Subject: Robot to carry meals and parcels indoors

Hello,

We run canteens, restaurants and office buildings, and our staff walk many kilometres a day with trays and parcels. We want an indoor delivery robot that finds its own way and brings goods in a closed box to the person who ordered them. We plan on 1,000 a year. The works cost should stay under 4,500 euros.

It carries 20 kg, 10 kg on each of two levels. Each level takes a half-size gastronorm container, 325 x 265 mm and 200 mm deep. Both levels must lie between 250 and 900 mm above the floor. The box stays locked on the way, but food must not be trapped when the battery is flat. People will lean on the open door: allow 100 N at its edge. Drinks will be spilt on the robot.

Our aisles are 700 mm wide, and it must turn round in them. Staff must see over it, so keep it under 1,150 mm. Two people lift it into a van: 60 kg empty at most. It drives at 1.2 m/s, up and down 5 degree ramps, and over 15 mm sills forwards and backwards. From full speed it stops within 0.6 m on a dry floor, and it must notice a stair in time. It stays put on a ramp without power.

Anyone must be able to stop it by hand, and one failed contact must not keep it moving. If it stands in a doorway, one person must be able to push it aside, also when it is switched off.

A shift is nine hours on one charge, at 60 W on average. Our docks are for 48 V batteries and give 54.6 V and 3 A through two sprung contacts, 90 and 114 mm above the floor. The robot may arrive 30 mm off centre.

Our technicians should reach the battery and the running gear without dismantling the upper part.

Kind regards,
Head of Operations

# The design

**What the aisle, the ramp and the sill ask**

I start from a planning mass of 48 kg. My sum of the pieces comes to about 54 kg, an estimate still to be weighed, so I size for 74 kg laden.

- Ramp: 74 x 9.81 x sin 5° = 63 N. Starting at 0.5 m/s² adds 37 N and rolling about 11 N: 111 N, or 3.9 N m at each of two 140 mm wheels.
- Stop: 0.1 s of delay and 2 m/s² from 1.2 m/s take 0.12 + 0.36 = 0.48 m.
- Front castor: half of 74 kg on one side, two thirds of it on the castor, gives 240 N if the rear castors carry nothing. I double it for sills: 480 N.
- Hands: a push at the head can reach 143 N fore and aft before the brakes give way.

**Turning in 700 mm and keeping six wheels down**

1. *Drive wheels at mid-length, castors at the corners.* The base is 560 mm long over its bumpers. Its corner arcs have their centres 217 mm from the middle and a radius of 108 mm, so it turns in 650 mm. With the drive axle 190 mm further back, the same base would sweep about 990 mm.

2. *Rockers, not springs.* On a rigid frame, a sill under the front castors would lift the drive wheels. A sprung wheel has a fixed preload, though the load varies by 20 kg. So each drive wheel shares an arm with a front castor. The pivot is 120 mm from the axle and, going forward, 60 mm from the castor's contact. The drive wheels carry about three tenths of the weight, whatever the load.

3. *Travel for 15 mm.* A castor on the sill turns the arm 3.1° against the body; a drive wheel on it, 5.6°. Rubber buffers allow 3.4° and 5.7°.

4. *Hub motors with brakes.* Each gives 8.5 N m rated, against 3.9 needed, and 25.5 N m peak. At 164 rpm the tyre runs at 1.2 m/s. Direct drive saves gearbox and belt. The brakes close without current: 2 x 5 N m / 0.07 m = 143 N, against 63 N on the ramp.

5. *The shaft is clamped on its flats.* They are 10.6 mm wide, so peak torque needs 3 x 25.5 / 0.0106 = 7.2 kN to keep an edge from lifting. Four M5 screws give about 20 kN. The milled arm keeps 12 mm over the shaft; the steel cap is 10 mm thick.

**Carrying a tall box on a low base**

6. *Metal carries, plastic covers.* A 4 mm steel plate, three bent walls and a deck form a box round the battery. Two hollow aluminium masts, 20 x 40 mm, stand on the plate, each screwed to a steel foot between plate and deck. The push, taken at the head's lower edge, gives each 71.5 N x 680 mm = 49 N m at its cable hole, where the section modulus is 3,140 mm³: 16 MPa. Even three times that at the hole's edge stays far below the alloy's yield of 170 MPa.

7. *Aluminium side plates.* In 3 mm steel the pair would weigh about 3.5 kg more, against the 60 kg limit.

8. *Room for coating and tolerances.* Cargo deck and head plate are 2 mm narrower than the space between the side plates. They are screwed to the right one, and a shim of 1 to 3 mm fills the left gap.

**A box that locks, yet gives up its food**

9. *Rotomoulded HDPE box.* One tool makes the double wall in one piece, and foam stiffens it. Injection moulding would need two large pieces and a joint. At its narrowest the lower level is 279 mm wide, for a 265 mm container. All screws enter from outside.

10. *One side-hinged door at the rear, under the screen.* A flap hinged at its foot would put 537 mm between the user and the hold. A link stops the door at 105°. With 100 N at the edge, 39 N m over a 77 mm lever puts 510 N in the link, so a 300 mm aluminium bar spreads it along the door's foot.

11. *Locked without current.* With a flat battery, two screws under the box's front free the whole box.

**Seeing, stopping and being pushed**

12. A lidar looks out from the gap under the box, and a depth camera from the head. Four distance sensors in the head look down and outward, 35° from plumb, and meet the floor 630 mm before the front castors and 580 mm behind the rear ones, beyond the 480 mm stop. The rubber bumpers are a last resort.

13. The stop button has two contacts. Either alone takes the torque off and closes the brakes. A release button beside it opens the brakes while held, straight from the battery.

14. A 720 Wh pack of 15 Ah lies low in the middle. Aged to 80% and drawn down to 5% charge, it still gives 547 / 60 = 9.1 h. A pack of 12 Ah would save 1 kg, but give only 7.3 h by then. Two brass bars meet the dock.

**How the pieces are made at 1,000 a year**

- Frame, brackets, decks: laser-cut steel, bent where needed. No tools of their own; thin sheet gets clinched nuts.
- Arms: milled aluminium, one shape for both sides. Castor carriers: flat, so one shape turns over.
- Masts: sawn extrusion with a 6 mm land for threads. Small bars are sawn; pins are turned.
- Base shells, upright skins, cheeks: injection-moulded ABS, 3 mm, drafted and painted. The head's shells are PC-ABS. The cost aim decides this: the volume carries the tools, while thermoformed shells would each need their edges trimmed.
- Door skin: moulded in colour, without paint. Bumpers: compression-moulded EPDM.
- Bought: hub motors, castors, battery, converter, computers, lidar, camera, display, lock, switches.

**Cables**

- Motor leads leave through the hollow shafts and have a slack loop near the arms' pivots. Each has a plug between battery and side wall.
- Power, stop and release leads climb inside the right mast; data and the drop sensors' lead climb inside the left.
- Plugs pass 25 mm holes, which slit grommets then close.

**Assembly and service**

1. Pin the arms, with motors and castors, to the chassis plate; fit the stops.
2. Add walls, masts, rear castors, then the deck with its electronics and the harness.
3. Fit side plates, the cargo deck with its door, and the head.
4. Fit skins, base shells, bumpers, cover and box; raise the battery on its tray from below.

Battery, motors and castors come off below; the bumpers' screws are reached from there too. With box, cover and its bumper off, each base shell draws off level past the standing upper part.

**Check against the brief**

- Turning in 700 mm: met, 650 mm, with only 25 mm a side.
- Height: met, 1,010 mm.
- Mass: about 54 kg by estimate, which leaves 6 kg for ballast; to be weighed.
- Two containers and reach: met; each level clears at least 360 x 279 x 230 mm for 325 x 265 x 200, and the hold lies between 322 and 814 mm, within 250 to 900.
- 20 kg, and 100 N on the door: sized for; to be tested. At the top of the open door, 100 N also tips the empty robot with about 84 N m; the ballast sum below must cover it.
- Speed: the motor's data must still show 164 rpm under load on a nearly empty battery.
- Finding its way: sensors and computers are aboard; the software isn't shown here and must be tested on site.
- Ramp: torque met. At a steady speed the tyres need a grip of about 0.35 to 0.42, and more in starting; to be tested. This is the price of rockers without springs; if the tyres fall short, they need a softer tread.
- Sills: travel met on the drawn sizes when both sides climb together, with less than 0.1° to spare at the drive wheel. That is 0.2 mm at the buffer, less than the rubber's tolerance, so each stop plate must be set on its rod by gauge. On a sill taken aslant, an arm can reach its buffer before all wheels stand. Climbing needs a run-up; to be tested both ways. So it takes each sill on its map square, and first backs off for speed.
- Stop in 0.6 m: 0.48 m by calculation. The full rate needs a grip of about 0.61 to 0.74, so a slippery floor lengthens it; to be tested.
- Stairs: sensing distance met; to be tested. A wet floor could carry it over the edge, so from 2 m before each stair on its map it slows to 0.6 m/s. From there it stops, at only 0.5 m/s², in 0.06 + 0.36 = 0.42 m.
- Holding on the ramp: brake force met; grip to be tested.
- Stopping by hand: one button, 868 mm up at the rear. Reach from the front isn't shown; if a trial fails, a second button must go there.
- One failed contact: provided for by the two channels; each to be tested.
- Pushing aside: met while the battery has some charge, as about 15 N then rolls it. Missed when it is fully empty: then it needs the charger, for there is no lever, and none would reach the magnets inside the hubs. The release button must get a small reserve battery, at some cost. Its place and leads, how it gives the brakes 0.5 A at 48 V, and how it stays charged have to be worked out.
- Locked box, food freed: met.
- Spills: a gutter drains the base's top. The head's top has no sound slot, which would let drinks in over the electronics; the robot has no microphone that needs one. To be tested.
- Nine hours: 11.4 h with a new pack and 9.1 h with one aged to 80%, if the mean stays at 60 W; to be tested.
- Dock: reach met; the bars reach 45 mm to each side, for 30. But their 4 mm screw holes open on the face at the middle and at 30 mm, where a sprung contact can land: they must be blind, with shorter screws.
- Service: met from below for battery, castors and motors. With the battery out, a hand reaches the plug in a motor's lead; if the lead parted only at the power board, box and cover would have to come off first. For the arms' pivots, box, cover, front bumper and front shell must come off. Will the buyer accept that?
- Cost: not costed; a priced parts list must be set against the 4,500 euros before release. Untooled sheet metal, shared arms and carriers, and moulded shells serve it.

One more weak spot, and a miss: a push of about 75 N on the empty robot's head lifts the rear castors, and the body nods 3.4° onto rubber. More could topple it, sideways too, where the tyres don't roll: low ballast and castors further out must prevent that from every side, within 60 kg, the aisle and the 0.6 m stop. Whether those limits leave enough room, a sum and a push test must still show.

Not yet in the model below:

- Holding up its release: ballast and castors against tipping, the brake release's reserve battery, blind holes in the charging bars.

design.py (build123d, millimetres) builds the pieces and their assembly, and ends with product, the parts list, where each made piece names the folder of its shop programs. Its other words: bodies: what moves as one, the first standing still; joins: how the copies of a body hold; joints: a tree, each at 0 in the pose drawn; after: joints that move first; holds_by: the pair that keeps a setting, or hand, or load; flexible: thin and springy; stops: copies that meet at the end of a range; loops: pins that close a linkage; rolls: how it runs on the floor; springs: their two ends; cables: drawn only; order: each copy with the way it comes from, and how far; show: about six seconds of the product at work; set: formed after fitting; along: threaded on before the wire is fixed; in_place: wound, tied or threaded where it sits; carries: the load of its use; yearly: how many are made in a year; spec: the ratings, loads, sizes and flows of such a product; drives: what moves each axis; tools: tool points with their payload. Part 1 of 4:

FILE: design.py
"""Indoor delivery robot: a two-wheel base, two uprights, a double-walled cargo box with a rear door, and a sensor head.

The front (blue light) looks toward -y. Left is -x, right is +x.
"""
import functools
import itertools
import math

from build123d import *


# Stock and holes
WALL = 3  # all ABS shells
SHEET = 2.5  # bent steel; its threads are self-clinching nuts and standoffs
THICK = 5  # bent steel that takes knocks; it is tapped M5
LIGHT_SHEET = 2  # the aluminium shelf
PCB = 1.6
M3_CLEAR, M4_CLEAR, M5_CLEAR = 3.4, 4.5, 5.5
PILOT, PILOT_CLEAR, BOSS_D = 2.8, 4, 7  # for 3.5 mm thread-forming screws
NUT_HOLE, NUT_D, NUT_H, NUT_SHANK = 6.4, 8.7, 3, 2.3  # self-clinching nut M5
STANDOFF_HOLE, STANDOFF_L = 4.2, 12  # self-clinching standoff M3
STANDOFF = STANDOFF_L - SHEET
RIVET_HOLE, RIVET_HEAD, RIVET_T, RIVET_L, RIVET_NECK, RIVET_COLLAR = 7, 10, 1, 10.4, 4.9, 9.5  # blind rivet nut M5, as set
DOWEL_D, DOWEL_L = 3, 10  # spring pin ISO 8752
GROMMET_HOLE, CABLE_HOLE, LEAD_HOLE = 25, 16, 10
SENSOR_D, SENSOR_L = 12, 22  # barrel M12
BUTTON_HOLE = 16.5  # for a barrel M16

# Base shell
BASE_X, BASE_Y, BASE_R = 232, 272, 100
RIM_Z, CREASE_Z, BASE_TOP = 30, 186, 224
BASE_BEVEL = 34
ARCH_X, ARCH_FOOT, ARCH_HEAD, ARCH_TOP, ARCH_R = 242, 114, 84, 184, 62  # the swelling over each drive wheel
COVER_INSET, COVER_T = 42, 2
SPLIT_Y, SPLIT_Z, SPLIT_TOP_Y, SPLIT_DRAFT, SPLIT_GAP = 58, 176, 108, 3, 0.3  # the seam between the front and the rear shell steps back from the wheels to the masts
LAP_L, LAP_TOP = 6, 126  # of the half lap that keeps the shells flush beside each wheel
SPRUE_HOLE, FRONT_SPRUES, REAR_SPRUE = 6, [(-125, -120), (125, -120)], (0, 160)  # each sprue is drilled out, under the cover
HATCH_X, HATCH_Y, NOSE_HATCH_X, NOSE_HATCH_Y, LIDAR_BAY_Y = 118, -62, 66, (-215, -152), -140  # under the cover, over the boards and round the lidar
GUTTER_W, GUTTER_DEEP, DRAIN_D, DRAIN_YS, REAR_DRAIN_X = 7, 4, 5, (-30, 30), 125  # under the cover's edge; spills run off over the drive wheels and the rear castors
SLOT_ZS, SLOT_L, SLOT_W = (97, 136), 156, 3.5
VENT_X, VENT_L, VENT_ZS = 104, 44, (106, 118, 130, 142)
LEAD_X, LEAD_Z = -72, 44  # holes for the bumpers' leads

# Bumpers
BUMPER_OUT, BUMPER_IN, BUMPER_WALL, BUMPER_TOP, BUMPER_END = 8, 20, 2.8, 60, 100
BUMPER_SCREWS = [(s * x, y) for s in (-1, 1) for x, y in ((50, 259), (219, 180), (219, 112))]
BUMPER_SHOULDER = (6, 2.5)  # of its screws, which squeeze the rubber by a tenth

# Chassis
PLATE = 4
PLATE_TOP = RIM_Z + PLATE
DECK_Z = 140
DECK_TOP = DECK_Z + SHEET
FLANGE = 26
SIDE_X, SIDE_Y, SIDE_L = 128, -13, 206
SIDE_SCREWS = [(s * (SIDE_X - 16), SIDE_Y + y) for s in (-1, 1) for y in (-88, 0, 88)]
CROSS_Y, CROSS_X = 122, 193
CROSS_SCREWS = [(x, CROSS_Y - 16) for x in (-160, -40, 40, 160)]
REAR_POST = (150, 152)
POSTS = [(s * x, y) for x, y in ((80, -184), (150, 80), REAR_POST) for s in (-1, 1)]  # four under the front shell, two under the rear one
POST_D, POST_L = 12, BASE_TOP - COVER_T - WALL - DECK_TOP
DECK_HOLES = [(-76, -150), (76, -150)]
BATTERY_LEAD = (20, 62)  # x, z

# Drive and suspension. Each arm is a rocker with a drive wheel behind its pivot and a castor before it,
# so that all six wheels stand at any load. The pivot lies two thirds of the way to the castor: the drive wheels carry three tenths of the weight,
# and with 20 kg at the front of the hold the rear castors stay down to 2.8 m/s2, where the brakes give 2. Past that, the body meets rubber after 3.4 degrees.
WHEEL_D, WHEEL_W, TRACK = 140, 46, 410
AXLE_Z = WHEEL_D / 2
AXLE_D, AXLE_FLATS, AXLE_BORE = 16, 12, 7.5  # the hub motor's shaft
ELBOW = 9  # at the shaft's inner end; it turns the cable upward
ARM_X, ARM_W, PIVOT_Y, PIVOT_Z = 156, 32, -120, 56
ARM_BOSS, ARM_UNDER, ARM_TOP, ARM_NOSE, ARM_PAD, ARM_TAIL = 14, 8.5, 28, -32, 20, 186  # from the pivot
CARRIER_T, CARRIER_SCREWS, CARRIER_THREAD = 8, [(x, y) for x in (-9, 9) for y in (-22, 8)], 14
GROOVE_W = AXLE_D + 0.2
CAP_T, CAP_L, CAP_THREAD = 10, 46, 12
ARM_BACK, ARM_STEP = 32, (140, 148)  # the arm is deeper over the motor's shaft, where the cap's screws bend it, and steps down to its tail
CAP_SCREWS = [(x, y) for x in (-9, 9) for y in (-15, 15)]
PIN_D, BUSH_D, BUSH_L, BUSH_FLANGE = 12, 14, 12, 1
FORK_W = ARM_W + 2 * BUSH_FLANGE + 1
FORK_Y, FORK_SCREWS, FORK_DOWELS = (-16, 47), [(0, -7), (0, 26)], [(0, 4), (0, 39)]  # the dowels set the wheel's toe
PIN_L, PIN_HEAD, CLIP_GROOVE = 49, 17, 9  # groove for DIN 6799 9
CLIP_AT = FORK_W + 2 * THICK + 0.6
ROD_Y, ROD_L, ROD_SLOT_W, ROD_SLOT_L, ROD_SLOT_Y = 45, 100, 11, 18, 166
BUFFER_D, BUFFER_BORE, BUFFER_T, BUMP_Z, STOP_T = 28, 8.5, 10, 102, 6
BUFFER_ZS = (PLATE_TOP, PLATE_TOP + BUFFER_T, BUMP_Z)  # two under the tail, one over it; the travel between them takes a 15 mm sill and both ends of a 5 degree ramp

# Castors
FRONT_CASTOR, REAR_CASTOR = (130, -200), (112, 192)
CASTORS = [(s * x, y) for x, y in (FRONT_CASTOR, REAR_CASTOR) for s in (-1, 1)]
CASTOR_D, CASTOR_W, CASTOR_H, CASTOR_TRAIL, CASTOR_PLATE, CASTOR_PITCH, CASTOR_WELL = 75, 24, 100, 20, 60, 48, 62
CASTOR_SCREWS = [(x * CASTOR_PITCH / 2, y * CASTOR_PITCH / 2) for x in (-1, 1) for y in (-1, 1)]
CASTOR_FEET, CASTOR_TOE = [(x, y) for x in (-79, 79) for y in (-18, 18)], 88

# Battery and electrics in the base
BATTERY_W, BATTERY_L, BATTERY_H, BATTERY_Y = 180, 190, 78, -30
PACK_SOCKET, PACK_PLUG = (47, 70, 34), (19, 7, 10, 16)  # its place in a corner recess; the plug's nose, and its body's length
STRAP_W, PAD_T, PAD_FITTED = 60, 3, 2
STRAP_SCREWS = [(x, y) for x in (-18, 18) for y in (-111, 111)]
TRAY_SCREWS = [(x, y) for x in (-72, 72) for y in (-112, 112)]
COMPUTER_AT, COMPUTER, PORT_PITCH = (-50, 22), (104, 120, 44), 64
COMPUTER_SCREWS = [(x, y) for x in (-35, 35) for y in (-68, 68)]
CONVERTER_Z, CONVERTER_EARS = 112, 58
RESISTOR_X, RESISTOR_EARS = 135, 36
POWER_AT, POWER_BOARD = (62, 20), (104, 152)
CONTROL_AT, CONTROL_BOARD = (0, -182), (80, 56)
POWER_PLUGS = {"battery": (26, 66), "battery data": (-45, -36), "dock": (-16, 66), "socket": (-35, 66), "switch": (-24, 33), "converter": (-39, 26), "stop": (-18, 16), "link": (-45, -17.25),
               "release": (-7, 22), "left drive": (-18, -62), "right drive": (26, -62), "left resistor": (-20, -47), "right resistor": (24, -47)}
CONTROL_PLUGS = {"computer": (-18, 21), "link": (16, 21), "front bumper": (-20, -21), "rear bumper": (-34, 0), "drop sensors": (24.5, -14)}
BOARD_EDGE = 4.5  # from a board's edge to its holes
FUSE_AT, FUSE_PEG = (32, 44), 2.4  # the main fuse's holder has a peg through the board
DOCK_Y, DOCK_X, DOCK_Z = 263, 69, (74, 162)  # nothing on the panel reaches a wall before the bumper has switched
DOCK_FEET = [(-22, 241), (22, 241)]
DOCK_SCREWS = [(x, z) for x in (-60, 60) for z in (84, 152)]
CONTACT_ZS, CONTACT, CONTACT_HOLES = (90, 114), (90, 12, 8), (-30, 0, 30)  # the middle hole takes the lead
TERMINAL_T, TERMINAL_ARM, TERMINAL_H = 0.8, 7, 9
SWITCH_AT, SOCKET_AT = (28, 141), (-28, 141)

# Lidar
LIDAR_Y, LIDAR_Z, LIDAR_D, LIDAR_H = -100, 206, 76, 62
SEAL_W, SEAL_T, SEAL_GRIP = 7, 2, 0.5  # a rubber ring that seals the cover to the lidar
LIDAR_SCREWS = [(x, y) for x in (-20, 20) for y in (-20, 20)]
LIDAR_FEET = [(x, y) for x in (-52, 52) for y in (-18, 18)]

# Uprights and cradle
INNER_X, SIDE_T, OUTER_X, CHEEK_X = 199, 3, 229, 222
SKIN_X = INNER_X + SIDE_T
FOOT_Y, REAR_Y, CRADLE_Z, UPRIGHT_TOP = 98, 171, 276, 851.5
RAKE, RAKE_Y = 0.16, 10  # the front edge leans forward from RAKE_Y at the cradle
WINDOW_ZS, WINDOW_REAR, WINDOW_BAR = ((420, 602), (655, 805)), 116, 82
CHEEK_Y, CHEEK_NOSE, CHEEK_TOP = -168, 346, 404
MAST_Y, MAST_W, MAST_T, MAST_LAND, MAST_WALL = 144, 40, 20, 6, 3
MAST_FOOT_ZS, MAST_PLATE_ZS, MAST_CABLE_Z = (54, 120), (245, 320, 480, 650, 810), 172
FOOT_W, FOOT_L, FOOT_SCREW_X, FOOT_SCREW_YS = 34, 36, 26, (-9, 9)  # the channel that ties a mast to plate and deck
CARGO_Z = 296  # the box's underside
CARGO_SCREWS = [(y, CARGO_Z - 10) for y in (-145, -70, 45, 108)]
CARGO_FRONT = CHEEK_Y + 4 - SHEET / 2
SHIM, SHIM_H = 2, 16  # cargo deck and head plate go in with this much room, and are screwed to the right upright; shims of 1 to 3, picked to suit, fill it on the left

# Box and door
BOX_X, BOX_FRONT, BOX_REAR, BOX_TOP, BOX_R, BOX_EDGE, BOX_WALL, BOX_THICK = 190, -226, 168, 840, 32, 8, 3.5, 26
LEDGE_Z, LEDGE = 566, 18
BOX_SCREWS, BOX_STUDS, STUD_SHOULDER = [(-108, -186), (108, -186)], [(-70, 142), (70, 142)], (10, 2)  # all from outside: the hold has no hole
CLEAT_X, CLEAT_SCREWS = 120, [(x, CARGO_Z - 11) for x in (-60, 60)]
SHELF_SCREWS = [(x, LEDGE_Z - 16) for x in (-160, 160)]
DOOR_X, DOOR_Y, DOOR_T, DOOR_OPEN = 202, 176, 29, 105
COLLAR_D, COLLAR_H, JOURNAL_D, JOURNAL_L = 18, 10, 10, 15
DOOR_Z, DOOR_RIBS = (CARGO_Z + COLLAR_H, 843), (440, 590, 765)  # 2 of play under the upper collar
HINGE, KEEPER_X, KEEPER_Z = (190, 189), -150, 849  # the keeper stands proud, so that the bolt overhangs little
HINGE_BAR, HINGE_BAR_Y, HINGE_SCREWS = (18, 20, 3), (122, 200), [(y, CARGO_Z - 11) for y in (-10, 10)]  # width, height, corner; its screws from the mast's middle
BLOCK, BLOCK_BORE, BLOCK_BEVEL, BLOCK_SCREWS = (16, 20, 50), 17, 3.5, (32, 43)
TARGET = (-80, HINGE[1])
DOOR_SWITCH = (TARGET[0], TARGET[1] - SENSOR_D / 2)  # over the target's leading edge, so that a door that only leans on the bolt reads open
DOOR_SWITCH_L, SENSING_GAP = 30, 2.5  # the gap is set between two nuts on the shut door: more than the door's play, and the switch is sure to 3.2
GASKET_W, GASKET_T = 10, 11
BOLT_D, LATCH_CATCH, LATCH_STROKE, LATCH_EARS = 7, 9, 12, 28
LATCH = (KEEPER_X, HINGE[1] - (JOURNAL_D - BOLT_D) / 2)  # the gasket draws the keeper against the bolt
STAY_ARM, STAY_L, STAY_W, STAY_DROP, STAY_PIN = 115, 205, 20, 4, 8  # a link under the door, whose far end slides in the cargo deck
STAY_BAR, STAY_BOSS_D, STAY_BOSS_H, STAY_BOSS_R = (300, BLOCK[1], 30), 14, 9, 1  # its block lies along the door's foot, and spreads the force of the stop
STAY_SCREW_PITCH, STAY_SCREW_Z = 125, 24  # of that block's screws, whose heads clear the gasket
GLIDE_D, GLIDE_T = 16, 3
STAY_Z = CARGO_Z + GLIDE_T
SPRING_D, SPRING_WIRE, SPRING_COILS, SPRING_FITTED, SPRING_FREE = 11.5, 1, 3, 7.5, 13  # 16 N on the glides; their friction holds the open door on a slope

# Head
HEAD_FRONT, HEAD_REAR, HEAD_FRONT_R, HEAD_REAR_R = -270, 215, 80, 60
HEAD_Z, SEAM_Z, BROW_Z, ROOF_Z, HEAD_BEVEL, CHIN = 852, 880, 885, 920, 55, 26
HUMP_X, HUMP_TOP, HUMP_FALL, FACE_LEAN = 92, 958, 2.6, 4
HEAD_PLATE_Z = HEAD_Z + WALL
HEAD_PLATE_TOP = HEAD_PLATE_Z + SHEET
HEAD_SCREWS = [(y, 842) for y in (-50, 20, 95)]
FLOOR_SCREWS = [(x, y) for x in (-182, 182) for y in (-130, 135)]
WELLS, WELL_TOP = [(x, y) for x in (-148, 148) for y in (-150, 70)], 902
SPEAKERS, SPEAKER_D = [(-112, -45), (112, -45)], 50
GRILLE = [(7 * k, half) for k, half in zip(range(-3, 4), (7, 16, 20, 21, 20, 16, 7))]  # each slot's place and half length
WINDOW_FOOT, WINDOW_HEAD, WINDOW_Z, PANE_T, LENS_X, LENS_D = 117, 81, (916, 950), 2, 66, 16
LIGHT_FOOT, LIGHT_HEAD, LIGHT_TOP, LIGHT_WALL = 92, 56, 897, 2
LENS_Z = 933
BRACKET_Y, KNEE_Z, LIGHT_Z = -230, 914, 873
CAMERA_TILT, CAMERA_ARM = 25, 33  # it looks down, and sees the floor from 0.7 m ahead
CAMERA_XS, CAMERA_H, CAMERA_T = (-45, 79), 18, 14
BRACKET_SCREWS, CAMERA_SCREWS, DIFFUSER_SCREWS = [(x, BRACKET_Y + 18) for x in (-40, 40)], (-25, 25), (-58, 58)
LIGHT_BOARD, LIGHT_PLUG = (90, 20), (0, 3)
HEAD_BOARD_AT, HEAD_BOARD = (0, -10), (100, 72)
BUTTON_Y, BUTTON_D, BEZEL_D, BEZEL_H = -97, 22, 62, 5
PANEL_TILT, PANEL_X, PANEL_V, PANEL_T = 27, 140, (25, 232), 20
TAPE_T = 0.8  # under the display's glass
PANEL_SCREWS, PANEL_LEAD = [(x, v) for x in (-60, 60) for v in (50, 92)], (0, 70)
ESTOP_Z, RELEASE_X = 867.5, 110  # the brake release is beside the stop button, under the thumb of a hand that pushes
# Four drop sensors look down and outward from tabs of the head plate. They meet the floor 55 outside the tyres, 630 before the front castors and 580 behind the rear ones;
# a stop from 1.2 m/s takes 480, with 0.1 s of delay.
DROP_TILT, DROP_FRONT, DROP_REAR = 35, (135, -212, 14), (42, 185, 157)  # from plumb; x and y of a right tab's bend, and its heading from straight ahead
TAB_W, TAB_ROOT, TAB_ARM, DROP_WINDOW = 24, 5, 16, 12

UP, DOWN, LEFT, RIGHT, AHEAD, BACK = (0, 0, 1), (0, 0, -1), (-1, 0, 0), (1, 0, 0), (0, -1, 0), (0, 1, 0)
BASED = (Align.CENTER, Align.CENTER, Align.MIN)
HUNG = (Align.CENTER, Align.CENTER, Align.MAX)
OUTWARD = (Align.CENTER, Align.MIN, Align.CENTER)
SIDES = (-1, 1)


def lean(height, degrees=1.0):
    return height * math.tan(math.radians(degrees))


def tilted(origin, degrees):
    """A plane whose normal leans from +z toward the rear."""
    return Plane(origin, x_dir=RIGHT, z_dir=(0, math.sin(math.radians(degrees)), math.cos(math.radians(degrees))))


HUMP_PLANE = tilted((0, HEAD_FRONT, HUMP_TOP), HUMP_FALL)
FACE_PLANE = tilted((0, HEAD_FRONT + 0.5, SEAM_Z), FACE_LEAN - 90)  # v runs up from the seam
PANEL_PLANE = Plane((0, HEAD_REAR, BROW_Z), x_dir=LEFT, z_dir=tilted((0, 0, 0), PANEL_TILT).z_dir)  # v runs forward and up
ESTOP_PLANE = tilted((0, HEAD_REAR - lean(SEAM_Z - ESTOP_Z, 2), ESTOP_Z), 92)
KNEE_PLANE = tilted((0, BRACKET_Y + SHEET / 2, KNEE_Z), -90 - CAMERA_TILT)  # v runs up the camera bracket's tongue
CAMERA_PLANE = Plane(KNEE_PLANE.from_local_coords((0, CAMERA_ARM, SHEET / 2)), RIGHT, KNEE_PLANE.z_dir)
RELEASE_PLANE = Plane(ESTOP_PLANE.from_local_coords((RELEASE_X, 0, 0)), RIGHT, ESTOP_PLANE.z_dir)
BUTTON_PLANE = Plane(HUMP_PLANE.from_local_coords((0, BUTTON_Y - HEAD_FRONT, 0)), RIGHT, HUMP_PLANE.z_dir)


# ---------------------------------------------------------------- outlines and plain bodies

def outline(corners, inset=0.0, plane=Plane.XY):
    """A polygon with round corners (u, v, radius), counter-clockwise, moved in by inset (one value, or one for each side)."""
    count = len(corners)
    insets = inset if isinstance(inset, tuple) else (inset,) * count
    points = [Vector(u, v) for u, v, _ in corners]
    ways = [(points[(k + 1) % count] - points[k]).normalized() for k in range(count)]
    ends = []
    for k, (point, corner) in enumerate(zip(points, corners)):
        before, after = ways[k - 1], ways[k]
        sine = before.cross(after).Z
        point += (before * -insets[k] + after * insets[k - 1]) / sine
        radius = corner[2] and max(corner[2] - math.copysign(1, sine) * min(insets[k - 1], insets[k]), 0.6)
        half = math.acos(before.dot(after)) / 2
        crest = point + (after - before).normalized() * radius * (1 / math.cos(half) - 1)
        ends.append((point - before * radius * math.tan(half), crest, point + after * radius * math.tan(half), radius))
    edges = []
    for k, (start, crest, end, radius) in enumerate(ends):
        edges += [Edge.make_three_point_arc(start, crest, end)] if radius else []
        edges.append(Edge.make_line(end, ends[(k + 1) % count][0]))
    return Face(Wire(edges)).moved(Location(plane))


def oblong(u0, u1, v0, v1, radius=0):
    return [(u0, v0, radius), (u1, v0, radius), (u1, v1, radius), (u0, v1, radius)]


def mirrored(half):
    """The corners of a symmetric outline from those of its right half."""
    return half + [(-u, v, radius) for u, v, radius in reversed(half)]


def tapered(corners, rows, plane=Plane.XY, blends=()):
    """A solid through rows (height over the plane, inset of the outline); blends (height, radius) round its creases."""
    solid = Solid.make_loft([outline(corners, inset, plane.offset(height)).outer_wire() for height, inset in rows], ruled=True)
    for height, radius in blends:
        solid = solid.fillet(radius, [e for e in solid.edges() if all(abs(plane.to_local_coords(e @ t).Z - height) < 1e-3 for t in (0, 0.5, 1))])
    return solid


def prism(corners, start, end, plane=Plane.XY, inset=0.0):
    return Solid.extrude(outline(corners, inset, plane.offset(start)), plane.z_dir * (end - start))


def bevelled(corners, foot, crease, top, bevel, wall, blend, plane=Plane.XY):
    """A drafted wall from foot to crease, then a bevel in to a flat top. With wall: the room inside it."""
    shift = wall * math.tan(math.atan2(bevel, top - crease) / 2)
    back = wall * math.tan(math.atan2(top - crease, bevel) / 2)
    rows = [(foot - wall, wall - lean(wall)), (crease - shift, wall + lean(crease - shift - foot)), (top - wall, lean(crease - foot) + bevel + back)]
    return tapered(corners, rows, plane, [(height, radius - wall) for (height, _), radius in zip(rows[1:], blend) if radius])


def block(x0, x1, y0, y1, z0, z1):
    return Solid.make_box(x1 - x0, y1 - y0, z1 - z0, Plane((x0, y0, z0)))


def rod(start, way, diameter, length, draft=0.0):
    """A round body from start along way; with draft it widens as it goes."""
    plane = Plane(start, z_dir=way)
    if draft:
        return Solid.make_cone(diameter / 2, diameter / 2 + lean(length, draft), length, plane)
    return Solid.make_cylinder(diameter / 2, length, plane)


def folded(path, start, end, plane, thick=SHEET):
    """Sheet along a mid-line, bent with an inside radius of one thickness, from start to end across the plane."""
    points = [Vector(*p) for p in path]
    ways = [(b - a).normalized() for a, b in zip(points, points[1:])]
    left, right = [], []
    for k, point in enumerate(points):
        before, after = ways[max(k - 1, 0)], ways[min(k, len(ways) - 1)]
        turn = math.copysign(1, before.cross(after).Z) if 0 < k < len(ways) else 0
        out = Vector(0, 0, 1).cross(before + after) * thick / 2 / (1 + before.dot(after))
        left.append((*tuple(point + out)[:2], abs(turn) * thick * (1.5 - turn / 2)))
        right.append((*tuple(point - out)[:2], abs(turn) * thick * (1.5 + turn / 2)))
    return prism(right + left[::-1], start, end, plane)


def holes(points, diameter, plane=Plane.XY, span=(-1000, 1000)):
    """Drills the piece under construction at points of a plane, over span along its normal."""
    add([rod(plane.from_local_coords((u, v, span[0])), plane.z_dir, diameter, span[1] - span[0]) for u, v in points], mode=Mode.SUBTRACT)


def pilot(start, way, depth):
    """A cored hole for a thread-forming screw; it has its nominal size half way along the thread."""
    return rod(start, way, PILOT + 0.1, depth, -0.6)


def bosses(points, plane, tip, root, depth):
    """Adds screw bosses from tip to root along a plane's normal, cored depth deep from the tip."""
    way = plane.z_dir * math.copysign(1, root - tip)
    add([rod(plane.from_local_coords((u, v, tip)), way, BOSS_D, abs(root - tip), 0.5) for u, v in points])
    add([pilot(plane.from_local_coords((u, v, tip)), way, depth) for u, v in points], mode=Mode.SUBTRACT)


def turned(profile):
    """A body of revolution about z from (radius, z) points."""
    return Solid.revolve(Face(Wire.make_polygon([(r, 0, z) for r, z in profile])), 360, Axis.Z)


def shifted(points, *origins):
    return [(x + u, y + v) for x, y in origins for u, v in points]


def board_holes(size):
    return [(a * (size[0] / 2 - BOARD_EDGE), b * (size[1] / 2 - BOARD_EDGE)) for a in SIDES for b in SIDES]


def at(point, way=UP):
    """The place of a round part whose z points along way."""
    return Location(Plane(point, z_dir=way))


def meets(y, z, level):
    """The arm's angle at which its face at level touches a point (y, z) that is measured from the pivot."""
    return round(math.degrees(math.atan2(z, y) - math.asin(level / math.hypot(y, z))), 2)


BASE_PLAN = oblong(-BASE_X, BASE_X, -BASE_Y, BASE_Y, BASE_R)
PIVOTS = [(s * ARM_X, PIVOT_Y) for s in SIDES]
RODS = [(s * ARM_X, ROD_Y) for s in SIDES]
REAR_CASTORS = CASTORS[2:]
FOOT_SCREWS = [(s * (SKIN_X - FOOT_SCREW_X), MAST_Y + y) for s in SIDES for y in FOOT_SCREW_YS]
MAST_SCREWS = [(y, z) for z in MAST_FOOT_ZS for y in FOOT_SCREW_YS]
MAST_DOWELS = [(0, z) for z in MAST_FOOT_ZS]
BAR_SCREWS = shifted(HINGE_SCREWS, (MAST_Y, 0))
ALL_BUMPER_SCREWS = [(x, s * y) for s in SIDES for x, y in BUMPER_SCREWS]
STANDOFFS = shifted(board_holes(POWER_BOARD), POWER_AT) + shifted(board_holes(CONTROL_BOARD), CONTROL_AT)
DECK_NUTS = shifted(COMPUTER_SCREWS, COMPUTER_AT) + shifted(LIDAR_FEET, (0, LIDAR_Y))
HEAD_STANDOFFS = shifted(board_holes(HEAD_BOARD), HEAD_BOARD_AT)
LIGHT_HOLES = [(s * (LIGHT_BOARD[0] / 2 - BOARD_EDGE), 0) for s in SIDES]
UNIT_SCREWS = [(s * CONVERTER_EARS, CONVERTER_Z) for s in SIDES] + [(s * RESISTOR_X + t * RESISTOR_EARS, CONVERTER_Z) for s in SIDES for t in SIDES]
LATCH_SCREWS = [(LATCH[0] + s * LATCH_EARS, LATCH[1]) for s in SIDES]
CONTACT_SCREWS = [(x, z) for z in CONTACT_ZS for x in CONTACT_HOLES if x]
TERMINALS = [(0, z) for z in CONTACT_ZS]
LIGHT_LEAD = (0, LIGHT_Z + LIGHT_PLUG[1])
HALF = SHEET / 2


# ---------------------------------------------------------------- chassis

def make_chassis_plate():
    with BuildPart() as plate:
        with BuildSketch(Plane.XY.offset(RIM_Z)):
            add(outline(BASE_PLAN, WALL + 2))
            with Locations(*CASTORS):
                Circle(CASTOR_WELL, mode=Mode.SUBTRACT)
            with GridLocations(2 * BASE_X, 0, 2, 1):
                RectangleRounded(2 * (BASE_X - ARM_X - 21), WHEEL_D + 12, 8, mode=Mode.SUBTRACT)  # the wheels
                RectangleRounded(2 * (BASE_X - SIDE_X), CAP_L + 8, 8, mode=Mode.SUBTRACT)  # a motor comes out below, with its cable's elbow
            with Locations((0, BATTERY_Y)):
                RectangleRounded(BATTERY_W + 4, BATTERY_L + 12, 6, mode=Mode.SUBTRACT)  # the battery comes out below
                RectangleRounded(116, BATTERY_L + 53, 6, mode=Mode.SUBTRACT)  # with its strap and its socket
        extrude(amount=PLATE)
        holes(shifted(CASTOR_FEET, *REAR_CASTORS) + shifted(FORK_SCREWS, *PIVOTS) + SIDE_SCREWS + CROSS_SCREWS + FOOT_SCREWS + DOCK_FEET, M5_CLEAR)
        holes(shifted(FORK_DOWELS, *PIVOTS), DOWEL_D)
        holes(shifted(TRAY_SCREWS, (0, BATTERY_Y)) + ALL_BUMPER_SCREWS, 4)
        holes(RODS, 8)  # the thread keeps the rod upright; its head takes the stop's pull
    return plate.part


def make_castor_bracket():
    foot, half = THICK / 2, CASTOR_PLATE / 2
    leg, roof = CASTOR_WELL + 1 + foot, CASTOR_H - PLATE_TOP + foot
    with BuildPart() as bracket:
        add(folded([(-CASTOR_TOE, foot), (-leg, foot), (-leg, roof), (leg, roof), (leg, foot), (CASTOR_TOE, foot)], -half, half, Plane.XZ, THICK))
        add(prism(oblong(-CASTOR_TOE, CASTOR_TOE, -half, half, 6), 0, CASTOR_H), mode=Mode.INTERSECT)
        holes(CASTOR_SCREWS + CASTOR_FEET, 5)
    return bracket.part


def make_side_wall():
    """A channel; with its twin, the cross wall, the plate and the deck it closes a box round the battery."""
    height = DECK_Z - PLATE_TOP
    with BuildPart() as wall:
        add(folded([(-FLANGE, HALF), (-HALF, HALF), (-HALF, height - HALF), (-FLANGE, height - HALF)], -SIDE_L / 2, SIDE_L / 2, Plane.XZ))
        add(prism(oblong(-50, 50, 50, height - 16, 12), -5, 5, Plane.YZ), mode=Mode.SUBTRACT)  # the motor's cable
        holes([(x - SIDE_X, y - SIDE_Y) for x, y in SIDE_SCREWS if x > 0], NUT_HOLE)
    return wall.part


def make_cross_wall():
    web = CROSS_Y - HALF
    with BuildPart() as wall:
        add(folded([(CROSS_Y - FLANGE, PLATE_TOP + HALF), (web, PLATE_TOP + HALF), (web, DECK_Z - HALF), (CROSS_Y - FLANGE, DECK_Z - HALF)], -CROSS_X, CROSS_X, Plane.YZ))
        holes(CROSS_SCREWS, NUT_HOLE)
        holes(UNIT_SCREWS, NUT_HOLE, Plane.XZ)
        holes([BATTERY_LEAD], GROMMET_HOLE, Plane.XZ)
    return wall.part


def make_mast_foot():
    """A channel between chassis plate and deck, which take the mast's moment in their own planes. About the foot of its back."""
    height, half = DECK_Z - PLATE_TOP, THICK / 2
    with BuildPart() as foot:
        add(folded([(-FOOT_L, half), (-half, half), (-half, height - half), (-FOOT_L, height - half)], -FOOT_W / 2, FOOT_W / 2, Plane.XZ, THICK))
        holes([(-FOOT_SCREW_X, y) for y in FOOT_SCREW_YS], 5)
        holes(shifted(MAST_SCREWS, (0, -PLATE_TOP)), M5_CLEAR, Plane.YZ)
        holes(shifted(MAST_DOWELS, (0, -PLATE_TOP)), DOWEL_D, Plane.YZ)
    return foot.part


def make_electronics_deck():
    inner, outer, rear = REAR_POST[0] - POST_D, SKIN_X - 5, MAST_Y + FOOT_W / 2 + 2
    with BuildPart() as deck:
        with BuildSketch(Plane.XY.offset(DECK_Z)):
            add(outline(mirrored([(88, -220, 10), (SIDE_X, -140, 10), (SIDE_X, 66, 6), (outer, 66, 10), (outer, rear, 6), (inner, rear, 6), (inner, CROSS_Y - 2, 10)])))
        extrude(amount=SHEET)
        holes(SIDE_SCREWS + CROSS_SCREWS + FOOT_SCREWS + POSTS, M5_CLEAR)
        holes(DECK_NUTS, NUT_HOLE)
        holes(STANDOFFS, STANDOFF_HOLE)
        holes(DECK_HOLES, GROMMET_HOLE)
    return deck.part


def make_battery_tray():
    """Shuts the chassis plate from below, and brings the battery with it."""
    with BuildPart() as tray:
        add(prism(mirrored([(75, -127, 8), (98, -98, 8), (98, 98, 8), (75, 127, 8)]), -SHEET, 0))
        holes(TRAY_SCREWS, M4_CLEAR + 0.5)
        holes(STRAP_SCREWS, M5_CLEAR + 0.5)
    return tray.part


def make_battery_strap():
    leg, top = BATTERY_L / 2 + 0.5 + HALF, BATTERY_H + PAD_FITTED + HALF
    with BuildPart() as strap:
        add(folded([(-leg - 22, HALF), (-leg, HALF), (-leg, top), (leg, top), (leg, HALF), (leg + 22, HALF)], -STRAP_W / 2, STRAP_W / 2, Plane.YZ))
        holes(STRAP_SCREWS, NUT_HOLE)
    return strap.part


def make_battery_pad():
    with BuildPart() as pad:
        with BuildSketch():
            RectangleRounded(STRAP_W - 4, BATTERY_L - 30, 5)
        extrude(amount=PAD_T)
    return pad.part


def make_lidar_bracket():
    leg, roof = 38, LIDAR_Z - DECK_TOP - HALF
    with BuildPart() as bracket:
        add(folded([(-61, HALF), (-leg, HALF), (-leg, roof), (leg, roof), (leg, HALF), (61, HALF)], -30, 30, Plane.XZ))
        holes(LIDAR_FEET, M5_CLEAR)
        holes(LIDAR_SCREWS, M3_CLEAR)
        holes([(0, 0)], CABLE_HOLE)
    return bracket.part


def make_shell_post():
    with BuildPart() as post:
        Cylinder(POST_D / 2, POST_L, align=BASED)
        for z, way in ((0, UP), (POST_L, DOWN)):
            add(rod((0, 0, z), way, 5, 14), mode=Mode.SUBTRACT)
            add(rod((0, 0, z), way, 4.2, 18), mode=Mode.SUBTRACT)
    return post.part


def make_dock_bracket():
    face, foot = DOCK_Y - THICK / 2, PLATE_TOP + THICK / 2
    with BuildPart() as bracket:
        add(folded([(DOCK_Y - 31, foot), (face, foot), (face, 70)], -36, 36, Plane.YZ, THICK))
        add(prism(oblong(-DOCK_X - 3, DOCK_X + 3, 62, DOCK_Z[1] + 4, 6), -DOCK_Y, THICK - DOCK_Y, Plane.XZ))
        add(prism(oblong(-50, 50, DOCK_Z[0] + 4, DOCK_Z[1] - 5, 5), -DOCK_Y, THICK - DOCK_Y, Plane.XZ), mode=Mode.SUBTRACT)
        holes(DOCK_FEET, 5)
        holes(DOCK_SCREWS, 5, Plane.XZ)
    return bracket.part


def make_dock_panel():
    with BuildPart() as panel:
        add(prism(oblong(-DOCK_X, DOCK_X, *DOCK_Z, 6), -DOCK_Y - WALL, -DOCK_Y, Plane.XZ))
        holes(DOCK_SCREWS, M5_CLEAR, Plane.XZ)
        holes(CONTACT_SCREWS, M4_CLEAR, Plane.XZ)
        add([prism(oblong(-12, 12, z - 5, z + 5, 4), -DOCK_Y - WALL, -DOCK_Y, Plane.XZ) for z in CONTACT_ZS], mode=Mode.SUBTRACT)  # the terminals lie on the bars
        holes([SWITCH_AT], 22.3, Plane.XZ)  # 22 mm switch, IEC 60947-5-1
        holes([SOCKET_AT], 16.2, Plane.XZ)  # M16 socket
    return panel.part


def make_charging_contact():
    with BuildPart() as bar:
        Box(*CONTACT, align=BASED)
        holes([(x, 0) for x in CONTACT_HOLES], 4)
    return bar.part


# ---------------------------------------------------------------- suspension

def make_pivot_bracket():
    ear, foot, pivot = (FORK_W + THICK) / 2, THICK / 2, PIVOT_Z - PLATE_TOP
    front, rear = FORK_Y
    with BuildPart() as bracket:
        add(folded([(-ear, pivot + ARM_BOSS + 1), (-ear, foot), (ear, foot), (ear, pivot + ARM_BOSS + 1)], -rear, -front, Plane.XZ, THICK))
        add(prism([(front, -1, 0), (rear, -1, 0), (rear, pivot + ARM_BOSS, 8), (front, pivot + ARM_BOSS, 8)], -30, 30, Plane.YZ), mode=Mode.INTERSECT)
        holes([(0, pivot)], PIN_D, Plane.YZ)
        holes(FORK_SCREWS, 5)
        holes(FORK_DOWELS, DOWEL_D)
    return bracket.part


PAD_TOP, GROOVE_TOP = CASTOR_H - PIVOT_Z, AXLE_Z + AXLE_FLATS / 2 - PIVOT_Z
ARM_PROFILE = [(-ARM_BOSS, -ARM_BOSS, 12), (10, -ARM_BOSS, 12), (32, ARM_UNDER, 12), (ARM_TAIL, ARM_UNDER, 2), (ARM_TAIL, ARM_TOP, 2),
               (ARM_STEP[1], ARM_TOP, 12), (ARM_STEP[0], ARM_BACK, 12), (ARM_PAD + PAD_TOP - ARM_BACK, ARM_BACK, 12), (ARM_PAD, PAD_TOP, 4), (ARM_NOSE, PAD_TOP, 2), (ARM_NOSE, ARM_TOP, 12)]


def make_suspension_arm():
    """About its pivot; the same piece serves both sides."""
    with BuildPart() as arm:
        add(prism(ARM_PROFILE, -ARM_W / 2, ARM_W / 2, Plane.YZ))
        holes([(0, 0)], BUSH_D, Plane.YZ)  # H7, for two flanged bushes 12 x 14
        chamfer([e for e in arm.edges().filter_by(GeomType.CIRCLE) if abs(e.radius - BUSH_D / 2) < 0.01], 0.5)
        with Locations((0, -PIVOT_Y, GROOVE_TOP)):
            Box(ARM_W, GROOVE_W, AXLE_D, align=HUNG, mode=Mode.SUBTRACT)  # the motor's shaft, 12 across flats
        with BuildSketch(Plane((0, ROD_SLOT_Y, ARM_TOP))):
            SlotOverall(ROD_SLOT_L, ROD_SLOT_W, rotation=90)
        extrude(amount=-30, mode=Mode.SUBTRACT)
        holes(shifted(CAP_SCREWS, (0, -PIVOT_Y)), 5, span=(ARM_UNDER, ARM_UNDER + CAP_THREAD))
        holes(shifted(CAP_SCREWS, (0, -PIVOT_Y)), 4.2, span=(ARM_UNDER, ARM_UNDER + CAP_THREAD + 3))
        holes(CARRIER_SCREWS, 5, span=(PAD_TOP - CARRIER_THREAD, PAD_TOP))
        holes(CARRIER_SCREWS, 4.2, span=(PAD_TOP - CARRIER_THREAD - 3, PAD_TOP))
    return arm.part


def make_castor_carrier():
    """Reaches forward from the arm to a front castor. Drawn for the right, over the pivot; the left one is turned over."""
    x, y = FRONT_CASTOR[0] - ARM_X, FRONT_CASTOR[1] - PIVOT_Y
    half, side = CASTOR_PLATE / 2 + 2, ARM_W / 2 + 1
    with BuildPart() as carrier:
        with BuildSketch():
            add(outline([(x - half, y - half, 6), (x + half, y - half, 6), (side, y + half, 30), (side, ARM_PAD - 2, 4), (-side, ARM_PAD - 2, 4), (-side, ARM_NOSE + 2, 12), (x - half, y + half, 6)]))
        extrude(amount=CARRIER_T)
        holes(CARRIER_SCREWS, M5_CLEAR)
        holes(shifted(CASTOR_SCREWS, (x, y)), 5)
    return carrier.part


def make_axle_cap():
    with BuildPart() as cap:
        with BuildSketch():
            RectangleRounded(ARM_W + 2, CAP_L, 4)
        extrude(amount=-CAP_T)
        holes(CAP_SCREWS, M5_CLEAR)
    return cap.part


PIN_PROFILE = [(PIN_D / 2 - 1, PIN_L), (PIN_D / 2 - 0.02, PIN_L - 1), (PIN_D / 2 - 0.02, 0), (PIN_HEAD / 2, 0)]


def make_pivot_pin():
    with BuildPart() as pin:
        add(turned([(0, PIN_L), *PIN_PROFILE, (PIN_HEAD / 2, -3), (0, -3)]))
        with BuildSketch(Plane.XY.offset(CLIP_AT)):
            Circle(PIN_D)
            Circle(CLIP_GROOVE / 2, mode=Mode.SUBTRACT)
        extrude(amount=1.3, mode=Mode.SUBTRACT)
    return pin.part


def make_stop_plate():
    """Screwed down the rod and locked by a nut; it carries the upper buffer."""
    with BuildPart() as plate:
        with BuildSketch():
            RectangleRounded(BUFFER_D + 2, BUFFER_D + 2, 6)
        extrude(amount=STOP_T)
        Hole(4)
    return plate.part


def make_travel_buffer():
    with BuildPart() as buffer:
        Cylinder(BUFFER_D / 2, BUFFER_T, align=BASED)
        Hole(BUFFER_BORE / 2)
    return buffer.part


# ---------------------------------------------------------------- base shell and bumpers

def both(shape):
    return [shape, shape.mirror(Plane.YZ)]


@functools.cache
def base_body(wall=0):
    """The base from outside; with wall, the room in it."""
    arch = mirrored([(ARCH_FOOT, 0, 0), (ARCH_HEAD, ARCH_TOP, ARCH_R)])
    side = Plane((0, 0, 0), x_dir=BACK, z_dir=(1, 0, lean(1)))
    swelling = tapered(arch, [(BASE_X - 10, wall * 1.5), (ARCH_X - wall, 24 + wall * 0.4)], side) & block(0, 300, -200, 200, RIM_Z - wall, 300)
    foot = tapered(oblong(INNER_X - 7, OUTER_X, FOOT_Y - 1, REAR_Y + 1, 8), [(CREASE_Z - 20, wall), (BASE_TOP - wall, wall + lean(58))])
    seat, island = BASE_TOP - COVER_T - wall, COVER_INSET + GUTTER_W + wall
    with BuildPart() as body:
        add(bevelled(BASE_PLAN, RIM_Z, CREASE_Z, BASE_TOP, BASE_BEVEL, wall, (12, 12)))
        add(both(swelling) + both(foot))
        add(tapered(BASE_PLAN, [(seat - GUTTER_DEEP, COVER_INSET + 0.4 - wall), (BASE_TOP, COVER_INSET - wall)]), mode=Mode.SUBTRACT)
        add(tapered(BASE_PLAN, [(seat - GUTTER_DEEP, island - 0.3), (seat, island)]))  # the cover's seat, inside the gutter
    return body.part


def base_openings(side):
    """What a slide forms in the front (-1) or the rear (1) of the base shell."""
    slot = lambda x, z, length: oblong(x - length / 2, x + length / 2, z - SLOT_W / 2, z + SLOT_W / 2, 1.5)
    shapes = [slot(0, z, SLOT_L) for z in SLOT_ZS] if side < 0 else [oblong(-DOCK_X - 1, DOCK_X + 1, DOCK_Z[0] - 1, DOCK_Z[1] + 1, 7)] + [slot(s * VENT_X, z, VENT_L) for s in SIDES for z in VENT_ZS]
    return [tapered(shape, [(-side * (BASE_Y - 8), 0.2), (-side * (BASE_Y + 2), -0.2)], Plane.XZ) for shape in shapes]


def before_seam(gap=0.0):
    """All that lies before the seam, to gap behind it."""
    low = lambda z: SPLIT_Y + gap + lean(z - RIM_Z, SPLIT_DRAFT)
    high = lambda z: SPLIT_TOP_Y + gap + lean(z - SPLIT_Z, SPLIT_DRAFT)
    step = SPLIT_Z - gap
    return prism([(-400, 0, 0), (low(0), 0, 0), (low(step), step, 0), (high(step), step, 0), (high(300), 300, 0), (-400, 300, 0)], -400, 400, Plane.YZ)


def seam_lap(play):
    """The inner half of the wall in the flats of both swellings, just before the seam, and the room between them."""
    edge = lambda z: SPLIT_Y + lean(z - RIM_Z, SPLIT_DRAFT)
    half = lambda z: ARCH_X - WALL / 2 + play - lean(z)
    top, front = LAP_TOP + 2 * play, -LAP_L - 2 * play
    strip = prism([(edge(0) + front, 0, 0), (edge(0) + 1, 0, 0), (edge(top) + 1, top, 0), (edge(top) + front, top, 0)], -400, 400, Plane.YZ)
    return strip & prism(mirrored([(half(0), 0, 0), (half(BASE_TOP), BASE_TOP, 0)]), -400, 400, Plane.XZ)


@functools.cache
def shell_body(side):
    """The front (-1) or the rear (1) of the base from outside."""
    return base_body() & before_seam() if side < 0 else base_body() - (before_seam(SPLIT_GAP) - seam_lap(-0.1))


def shell_moulding(side):
    """Each shell draws off level, past lidar, wheels and masts, with the robot above it left standing."""
    gutter, beyond = COVER_INSET + GUTTER_W / 2, SPLIT_TOP_Y + 20
    with BuildPart() as shell:
        add(shell_body(side))
        add(base_body(WALL), mode=Mode.SUBTRACT)
        add(base_openings(side), mode=Mode.SUBTRACT)
        if side < 0:
            add(seam_lap(0.1), mode=Mode.SUBTRACT)
            add(prism(oblong(-NOSE_HATCH_X, NOSE_HATCH_X, *NOSE_HATCH_Y, 8), CREASE_Z, BASE_TOP), mode=Mode.SUBTRACT)
            add(prism(mirrored([(NOSE_HATCH_X, LIDAR_BAY_Y, 8), (NOSE_HATCH_X, HATCH_Y, 8), (HATCH_X, HATCH_Y, 6), (HATCH_X, beyond, 0)]), CREASE_Z, BASE_TOP), mode=Mode.SUBTRACT)
            holes([(s * (BASE_X - gutter), y) for s in SIDES for y in DRAIN_YS], DRAIN_D)
        else:
            slot = oblong(SKIN_X - 1, SKIN_X + MAST_T + 1, FOOT_Y, MAST_Y + MAST_W / 2 + 1, 2)  # open toward the seam; the upright's skin covers it
            add(both(tapered(slot, [(BASE_TOP - 5, -0.4), (BASE_TOP + 1, 0)])), mode=Mode.SUBTRACT)
            holes([(s * REAR_DRAIN_X, BASE_Y - gutter) for s in SIDES], DRAIN_D)
        holes(POSTS, M5_CLEAR + 1)
    return shell.part


def base_shell(side):
    with BuildPart() as shell:
        add(shell_moulding(side))
        holes(FRONT_SPRUES if side < 0 else [REAR_SPRUE], SPRUE_HOLE)
        holes([(LEAD_X, LEAD_Z)], LEAD_HOLE, Plane.XZ)
    return shell.part


def make_front_shell():
    return base_shell(-1)


def make_rear_shell():
    return base_shell(1)


def make_top_cover():
    with BuildPart() as cover:
        add(prism(BASE_PLAN, BASE_TOP - COVER_T, BASE_TOP, inset=COVER_INSET + 1))
        holes([(0, LIDAR_Y)], LIDAR_D + 2)
        holes(POSTS, M5_CLEAR + 0.5)
    return cover.part


def make_lidar_seal():
    with BuildPart() as seal:
        Cylinder(LIDAR_D / 2 + SEAL_W, SEAL_T, align=BASED)
        Hole(LIDAR_D / 2 - SEAL_GRIP)
    return seal.part


def bumper_body():
    rows = [(RIM_Z - BUMPER_WALL, 4 - BUMPER_OUT), (RIM_Z + 3, -BUMPER_OUT), (BUMPER_TOP - 6, 0.4 - BUMPER_OUT), (BUMPER_TOP, -2)]
    return tapered(BASE_PLAN, rows, blends=[(RIM_Z + 3, 4), (BUMPER_TOP - 6, 5)]) & block(-300, 300, BUMPER_END, 300, 0, 100)


def make_bumper():
    """A hollow rubber strip whose flange is screwed under the chassis plate; drawn for the rear."""
    deep = BUMPER_WALL - BUMPER_OUT
    channel = tapered(BASE_PLAN, [(RIM_Z, deep + 2.5), (RIM_Z + 4, deep), (BUMPER_TOP - 7.5, deep), (BUMPER_TOP - BUMPER_WALL, -0.8)])
    with BuildPart() as bumper:
        add(bumper_body())
        add(channel & block(-300, 300, BUMPER_END + BUMPER_WALL, 300, 0, 100), mode=Mode.SUBTRACT)
        add(prism(BASE_PLAN, RIM_Z, 100, inset=-0.1), mode=Mode.SUBTRACT)
        add(prism(BASE_PLAN, 0, 100, inset=BUMPER_IN), mode=Mode.SUBTRACT)
        holes(BUMPER_SCREWS, BUMPER_SHOULDER[0] + 0.2)
        holes([(x, -y) for x, y in CASTORS[:2]], 2 * CASTOR_WELL - 2, span=(0, RIM_Z))  # the front castors swivel past the flange
    return bumper.part


# ---------------------------------------------------------------- uprights and cradle

def rake(z):
    """y of the upright's front edge."""
    return RAKE_Y - RAKE * (z - CRADLE_Z)


FOOT_Z = BASE_TOP + 0.5
UPRIGHT = [(FOOT_Y, FOOT_Z, 0), (REAR_Y, FOOT_Z, 0), (REAR_Y, UPRIGHT_TOP, 0), (rake(UPRIGHT_TOP), UPRIGHT_TOP, 0), (RAKE_Y, CRADLE_Z, 0), (FOOT_Y, CRADLE_Z, 0)]
WINDOWS = [[(rake(low) + WINDOW_BAR, low, 10), (WINDOW_REAR, low, 10), (WINDOW_REAR, high, 10), (rake(high) + WINDOW_BAR, high, 10)] for low, high in WINDOW_ZS]
CHEEK = [(CHEEK_Y, CRADLE_Z, 10), (RAKE_Y - 0.5, CRADLE_Z, 0), (rake(CHEEK_TOP) - 0.5, CHEEK_TOP, 0), (-42, CHEEK_TOP, 24), (CHEEK_Y + 4, CHEEK_NOSE, 24)]
SKIN_BOSSES = [(round(rake(z)) + 30, z) for z in (320, 470, 630, 790)] + [(FOOT_Y + 14, 250), (100, 370), (95, 628), (60, 817)]
CHEEK_BOSSES = [(-148, 322), (-40, 312), (-42, 378)]
SKIN_DRAFTS = (3, 1, 3, 1, 1, 1)  # degrees, side by side; more at both ends, where the mould shuts off
MAST_SECTION = oblong(0, MAST_T, -MAST_W / 2, MAST_W / 2, 1.5)
MAST_BORE = oblong(MAST_LAND, MAST_T - MAST_WALL, MAST_WALL - MAST_W / 2, MAST_W / 2 - MAST_WALL, 1.5)
MAST_CABLE_X = (MAST_LAND + MAST_T - MAST_WALL) / 2
MAST_THREADS = MAST_SCREWS + HINGE_SCREWS + [(0, z) for z in MAST_PLATE_ZS]


def make_mast():
    """A hollow extrusion with a thick land for its screws."""
    with BuildPart() as mast:
        add(prism(MAST_SECTION, PLATE_TOP, UPRIGHT_TOP - 1))
        add(prism(MAST_BORE, 0, UPRIGHT_TOP), mode=Mode.SUBTRACT)
        holes(MAST_THREADS, 5, Plane.YZ, (0, MAST_LAND + 1))
        holes(MAST_DOWELS, DOWEL_D, Plane.YZ, (0, MAST_LAND + 1))
        holes([(0, MAST_CABLE_Z)], GROMMET_HOLE, Plane.YZ, (0, MAST_LAND + 1))  # the harness passes with its plugs on
    return mast.part


def make_side_plate():
    """The upright's inner face, which also carries the cradle and the head."""
    edge = UPRIGHT[:4] + [CHEEK[2], *CHEEK[3:], CHEEK[0], UPRIGHT[5]]
    with BuildPart() as plate:
        add(prism(edge, 0, SIDE_T, Plane.YZ, 0.3))
        add([prism(window, 0, SIDE_T, Plane.YZ, 1) for window in WINDOWS], mode=Mode.SUBTRACT)
        holes([(MAST_Y, z) for z in MAST_PLATE_ZS] + BAR_SCREWS + CARGO_SCREWS + HEAD_SCREWS, M5_CLEAR, Plane.YZ)
        holes(SKIN_BOSSES + CHEEK_BOSSES, PILOT_CLEAR + 0.5, Plane.YZ)
    return plate.part

@functools.cache
def skin_body(wall=0):
    """The right upright's skin from outside; with wall, the room in it."""
    deep = OUTER_X - SKIN_X
    with BuildPart() as body:
        add(tapered(UPRIGHT, [(SKIN_X + x, tuple(wall + lean(x, draft) for draft in SKIN_DRAFTS)) for x in (-wall, deep - wall)], Plane.YZ))
        fillet([e for e in body.edges().group_by(Axis.X)[-1] if e.length > 300], 9 - wall)
        add([tapered(window, [(SKIN_X - 4, 1.5 - wall), (OUTER_X + 1, -wall)], Plane.YZ) for window in WINDOWS], mode=Mode.SUBTRACT)
    return body.part


def make_right_skin():
    with BuildPart() as skin:
        add(skin_body())
        add(skin_body(WALL), mode=Mode.SUBTRACT)
        for z in (FOOT_Z, UPRIGHT_TOP):  # notches for the mast
            add(tapered(oblong(MAST_Y - MAST_W / 2 - 1, MAST_Y + MAST_W / 2 + 1, z - 5, z + 5), [(SKIN_X - 1, -0.7), (SKIN_X + MAST_T + 0.5, 0.5)], Plane.YZ), mode=Mode.SUBTRACT)
        bosses(SKIN_BOSSES, Plane.YZ, SKIN_X, OUTER_X - WALL, OUTER_X - WALL - SKIN_X)
    return skin.part


def make_left_skin():
    return mirror(make_right_skin(), Plane.YZ)


@functools.cache
def cheek_body(wall=0):
    with BuildPart() as body:
        add(tapered(CHEEK, [(SKIN_X - wall, wall - lean(wall)), (CHEEK_X - wall, wall + lean(CHEEK_X - SKIN_X - wall))], Plane.YZ))
        fillet(body.edges().group_by(Axis.X)[-1].sort_by(Axis.Y)[:-1], 7 - wall)
    return body.part


def make_right_cheek():
    with BuildPart() as cheek:
        add(cheek_body())
        add(cheek_body(WALL), mode=Mode.SUBTRACT)
        bosses(CHEEK_BOSSES, Plane.YZ, SKIN_X, CHEEK_X - WALL, CHEEK_X - WALL - SKIN_X)
    return cheek.part


def make_left_cheek():
    return mirror(make_right_cheek(), Plane.YZ)


def slider_x(angle):
    """Where the stay's far end stands at an angle of the door."""
    turn = math.radians(angle)
    return round(HINGE[0] - STAY_ARM * math.cos(turn) - math.sqrt(STAY_L ** 2 - (STAY_ARM * math.sin(turn)) ** 2), 2)


def make_cargo_deck():
    """A tray, upside down, between the side plates."""
    top, side, low, rear, sill = CARGO_Z - HALF, INNER_X - HALF, CRADLE_Z + 1, DOOR_Y + DOOR_T + HALF, HINGE[0] + 10
    through = lambda corners: prism(corners, CARGO_Z - SHEET, CARGO_Z)
    (x, y), slot = BOX_STUDS[1], STUD_SHOULDER[0] / 2 + 0.4
    window = mirrored([(105, -122, 20), (105, 122, 15), (x + slot, 122, 5), (x + slot, y + 8, 5), (x - slot, y + 8, 5), (x - slot, 122, 5)])  # the box's studs slide into its two slots
    with BuildPart() as deck:
        add(folded([(SHIM - side, low), (SHIM - side, top), (side, top), (side, low)], 4 - REAR_Y, -CHEEK_Y - 12, Plane.XZ))
        add(folded([(CARGO_FRONT + HALF, low), (CARGO_FRONT + HALF, top), (DOOR_Y, top)], 9 - INNER_X, INNER_X - 9, Plane.YZ))
        add(folded([(REAR_Y + 3, top), (rear, top), (rear, low)], -sill, sill, Plane.YZ) & prism(oblong(-sill, sill, low, CARGO_Z + 9, 6), -300, 0, Plane.XZ))
        add([through(window), *both(through(oblong(136, 164, 60, 100, 10)))], mode=Mode.SUBTRACT)  # the way to the hatches and the cover's screws
        add(through(oblong(slider_x(0) - STAY_PIN, slider_x(DOOR_OPEN) + STAY_PIN / 2, HINGE[1] - STAY_PIN / 2 - 0.3, HINGE[1] + STAY_PIN / 2 + 0.3, STAY_PIN / 2)), mode=Mode.SUBTRACT)  # its end stops the door
        holes(POSTS[-2:], CABLE_HOLE)  # a driver reaches the rear shell's screws
        holes(CARGO_SCREWS, NUT_HOLE, Plane.YZ)
        holes(CLEAT_SCREWS, NUT_HOLE, Plane.XZ, (0, -BOX_FRONT))
        holes(BAR_SCREWS, M5_CLEAR, Plane.YZ, (0, OUTER_X))
        holes([HINGE], M5_CLEAR)
    return deck.part


def shim(screws, way):
    """A strip that slips over a row of started screws; its slots are open downward (-1) or upward (1)."""
    (first, z), (last, _), half = screws[0], screws[-1], M5_CLEAR / 2 + 0.5
    with BuildPart() as strip:
        add(prism(oblong(first - 10, last + 10, z - SHIM_H / 2, z + SHIM_H / 2, 2), 0, SHIM, Plane.YZ))
        add([prism(oblong(y - half, y + half, *sorted((z - way * half, z + way * SHIM_H)), 3), 0, SHIM, Plane.YZ) for y, _ in screws], mode=Mode.SUBTRACT)
    return strip.part


def make_cradle_shim():
    return shim(CARGO_SCREWS, -1)


def make_head_shim():
    return shim(HEAD_SCREWS, 1)


BAR_X, BAR_Z = INNER_X - SHEET - HINGE_BAR[0], CARGO_Z - SHEET - HINGE_BAR[1]


def make_hinge_bar():
    """Under the deck's sill."""
    width, height, corner = HINGE_BAR
    with BuildPart() as bar:
        add(prism(oblong(BAR_X, BAR_X + width, BAR_Z, BAR_Z + height, corner), -HINGE_BAR_Y[1], -HINGE_BAR_Y[0], Plane.XZ))
        holes(BAR_SCREWS, M5_CLEAR, Plane.YZ)
        holes([HINGE], M5_CLEAR)
    return bar.part


# ---------------------------------------------------------------- box and door

BOX_FLOOR = CARGO_Z + BOX_THICK
BOX_PLAN = mirrored([(BOX_X, BOX_FRONT, BOX_R), (BOX_X, BOX_REAR, BOX_EDGE + 0.5)])
HOLD_X, HOLD_TOP, HOLD_FRONT = BOX_X - BOX_THICK, BOX_TOP - BOX_THICK, BOX_FRONT + BOX_THICK
HOLD = mirrored([(HOLD_X - LEDGE, BOX_FLOOR, 20), (HOLD_X - LEDGE, LEDGE_Z, 7), (HOLD_X, LEDGE_Z, 4), (HOLD_X, HOLD_TOP, 20)])


@functools.cache
def box_body(wall=0):
    """The double-walled box as a solid."""
    draft = lean(BOX_REAR - HOLD_FRONT)
    deep_end = tuple(side * draft - wall for side in (1, 0, 1, 1, 1, 0, 1, 0))  # floor and ledges stay level
    with BuildPart() as body:
        add(tapered(BOX_PLAN, [(CARGO_Z + wall, wall), (BOX_TOP - wall, wall)], blends=[(CARGO_Z + wall, BOX_EDGE - wall), (BOX_TOP - wall, BOX_EDGE - wall)]))
        add(tapered(HOLD, [(-BOX_REAR, -wall), (wall - HOLD_FRONT, deep_end)], Plane.XZ, [(wall - HOLD_FRONT, 3 + wall)]), mode=Mode.SUBTRACT)
        fillet(body.faces().sort_by(Axis.Y)[-1].inner_wires()[0].edges(), 6 - wall)
    return body.part


BOX_NUTS = [((x, y, CARGO_Z), UP) for x, y in BOX_SCREWS + BOX_STUDS] + [((x, BOX_REAR, z), AHEAD) for x, z in SHELF_SCREWS]  # place, and the way in


def make_cargo_box():
    with BuildPart() as box:
        add(box_body())
        add(box_body(BOX_WALL), mode=Mode.SUBTRACT)
        add([rod(place, way, RIVET_HOLE, BOX_WALL + 1) for place, way in BOX_NUTS], mode=Mode.SUBTRACT)
    return box.part


def make_box_foam():
    """Injected through the nuts' holes."""
    with BuildPart() as foam:
        add(box_body(BOX_WALL))
        for diameter, depth in ((RIVET_COLLAR, RIVET_NECK), (RIVET_HOLE, RIVET_L + 5)):
            add([rod(place, way, diameter, depth) for place, way in BOX_NUTS], mode=Mode.SUBTRACT)
    return foam.part


def make_box_cleat():
    """Under the box's overhang. Its two screws free the box, also when the battery is flat and the lock is dead.."""
    top, face = CARGO_Z - RIVET_T - HALF, CARGO_FRONT - HALF
    with BuildPart() as cleat:
        add(folded([(BOX_SCREWS[0][1] - 10, top), (face, top), (face, CRADLE_Z)], -CLEAT_X, CLEAT_X, Plane.YZ))
        holes(BOX_SCREWS, M5_CLEAR + 0.5)
        holes(CLEAT_SCREWS, M5_CLEAR + 0.5, Plane.XZ)
    return cleat.part


SHELF_BACK = BOX_REAR + RIVET_T + LIGHT_SHEET
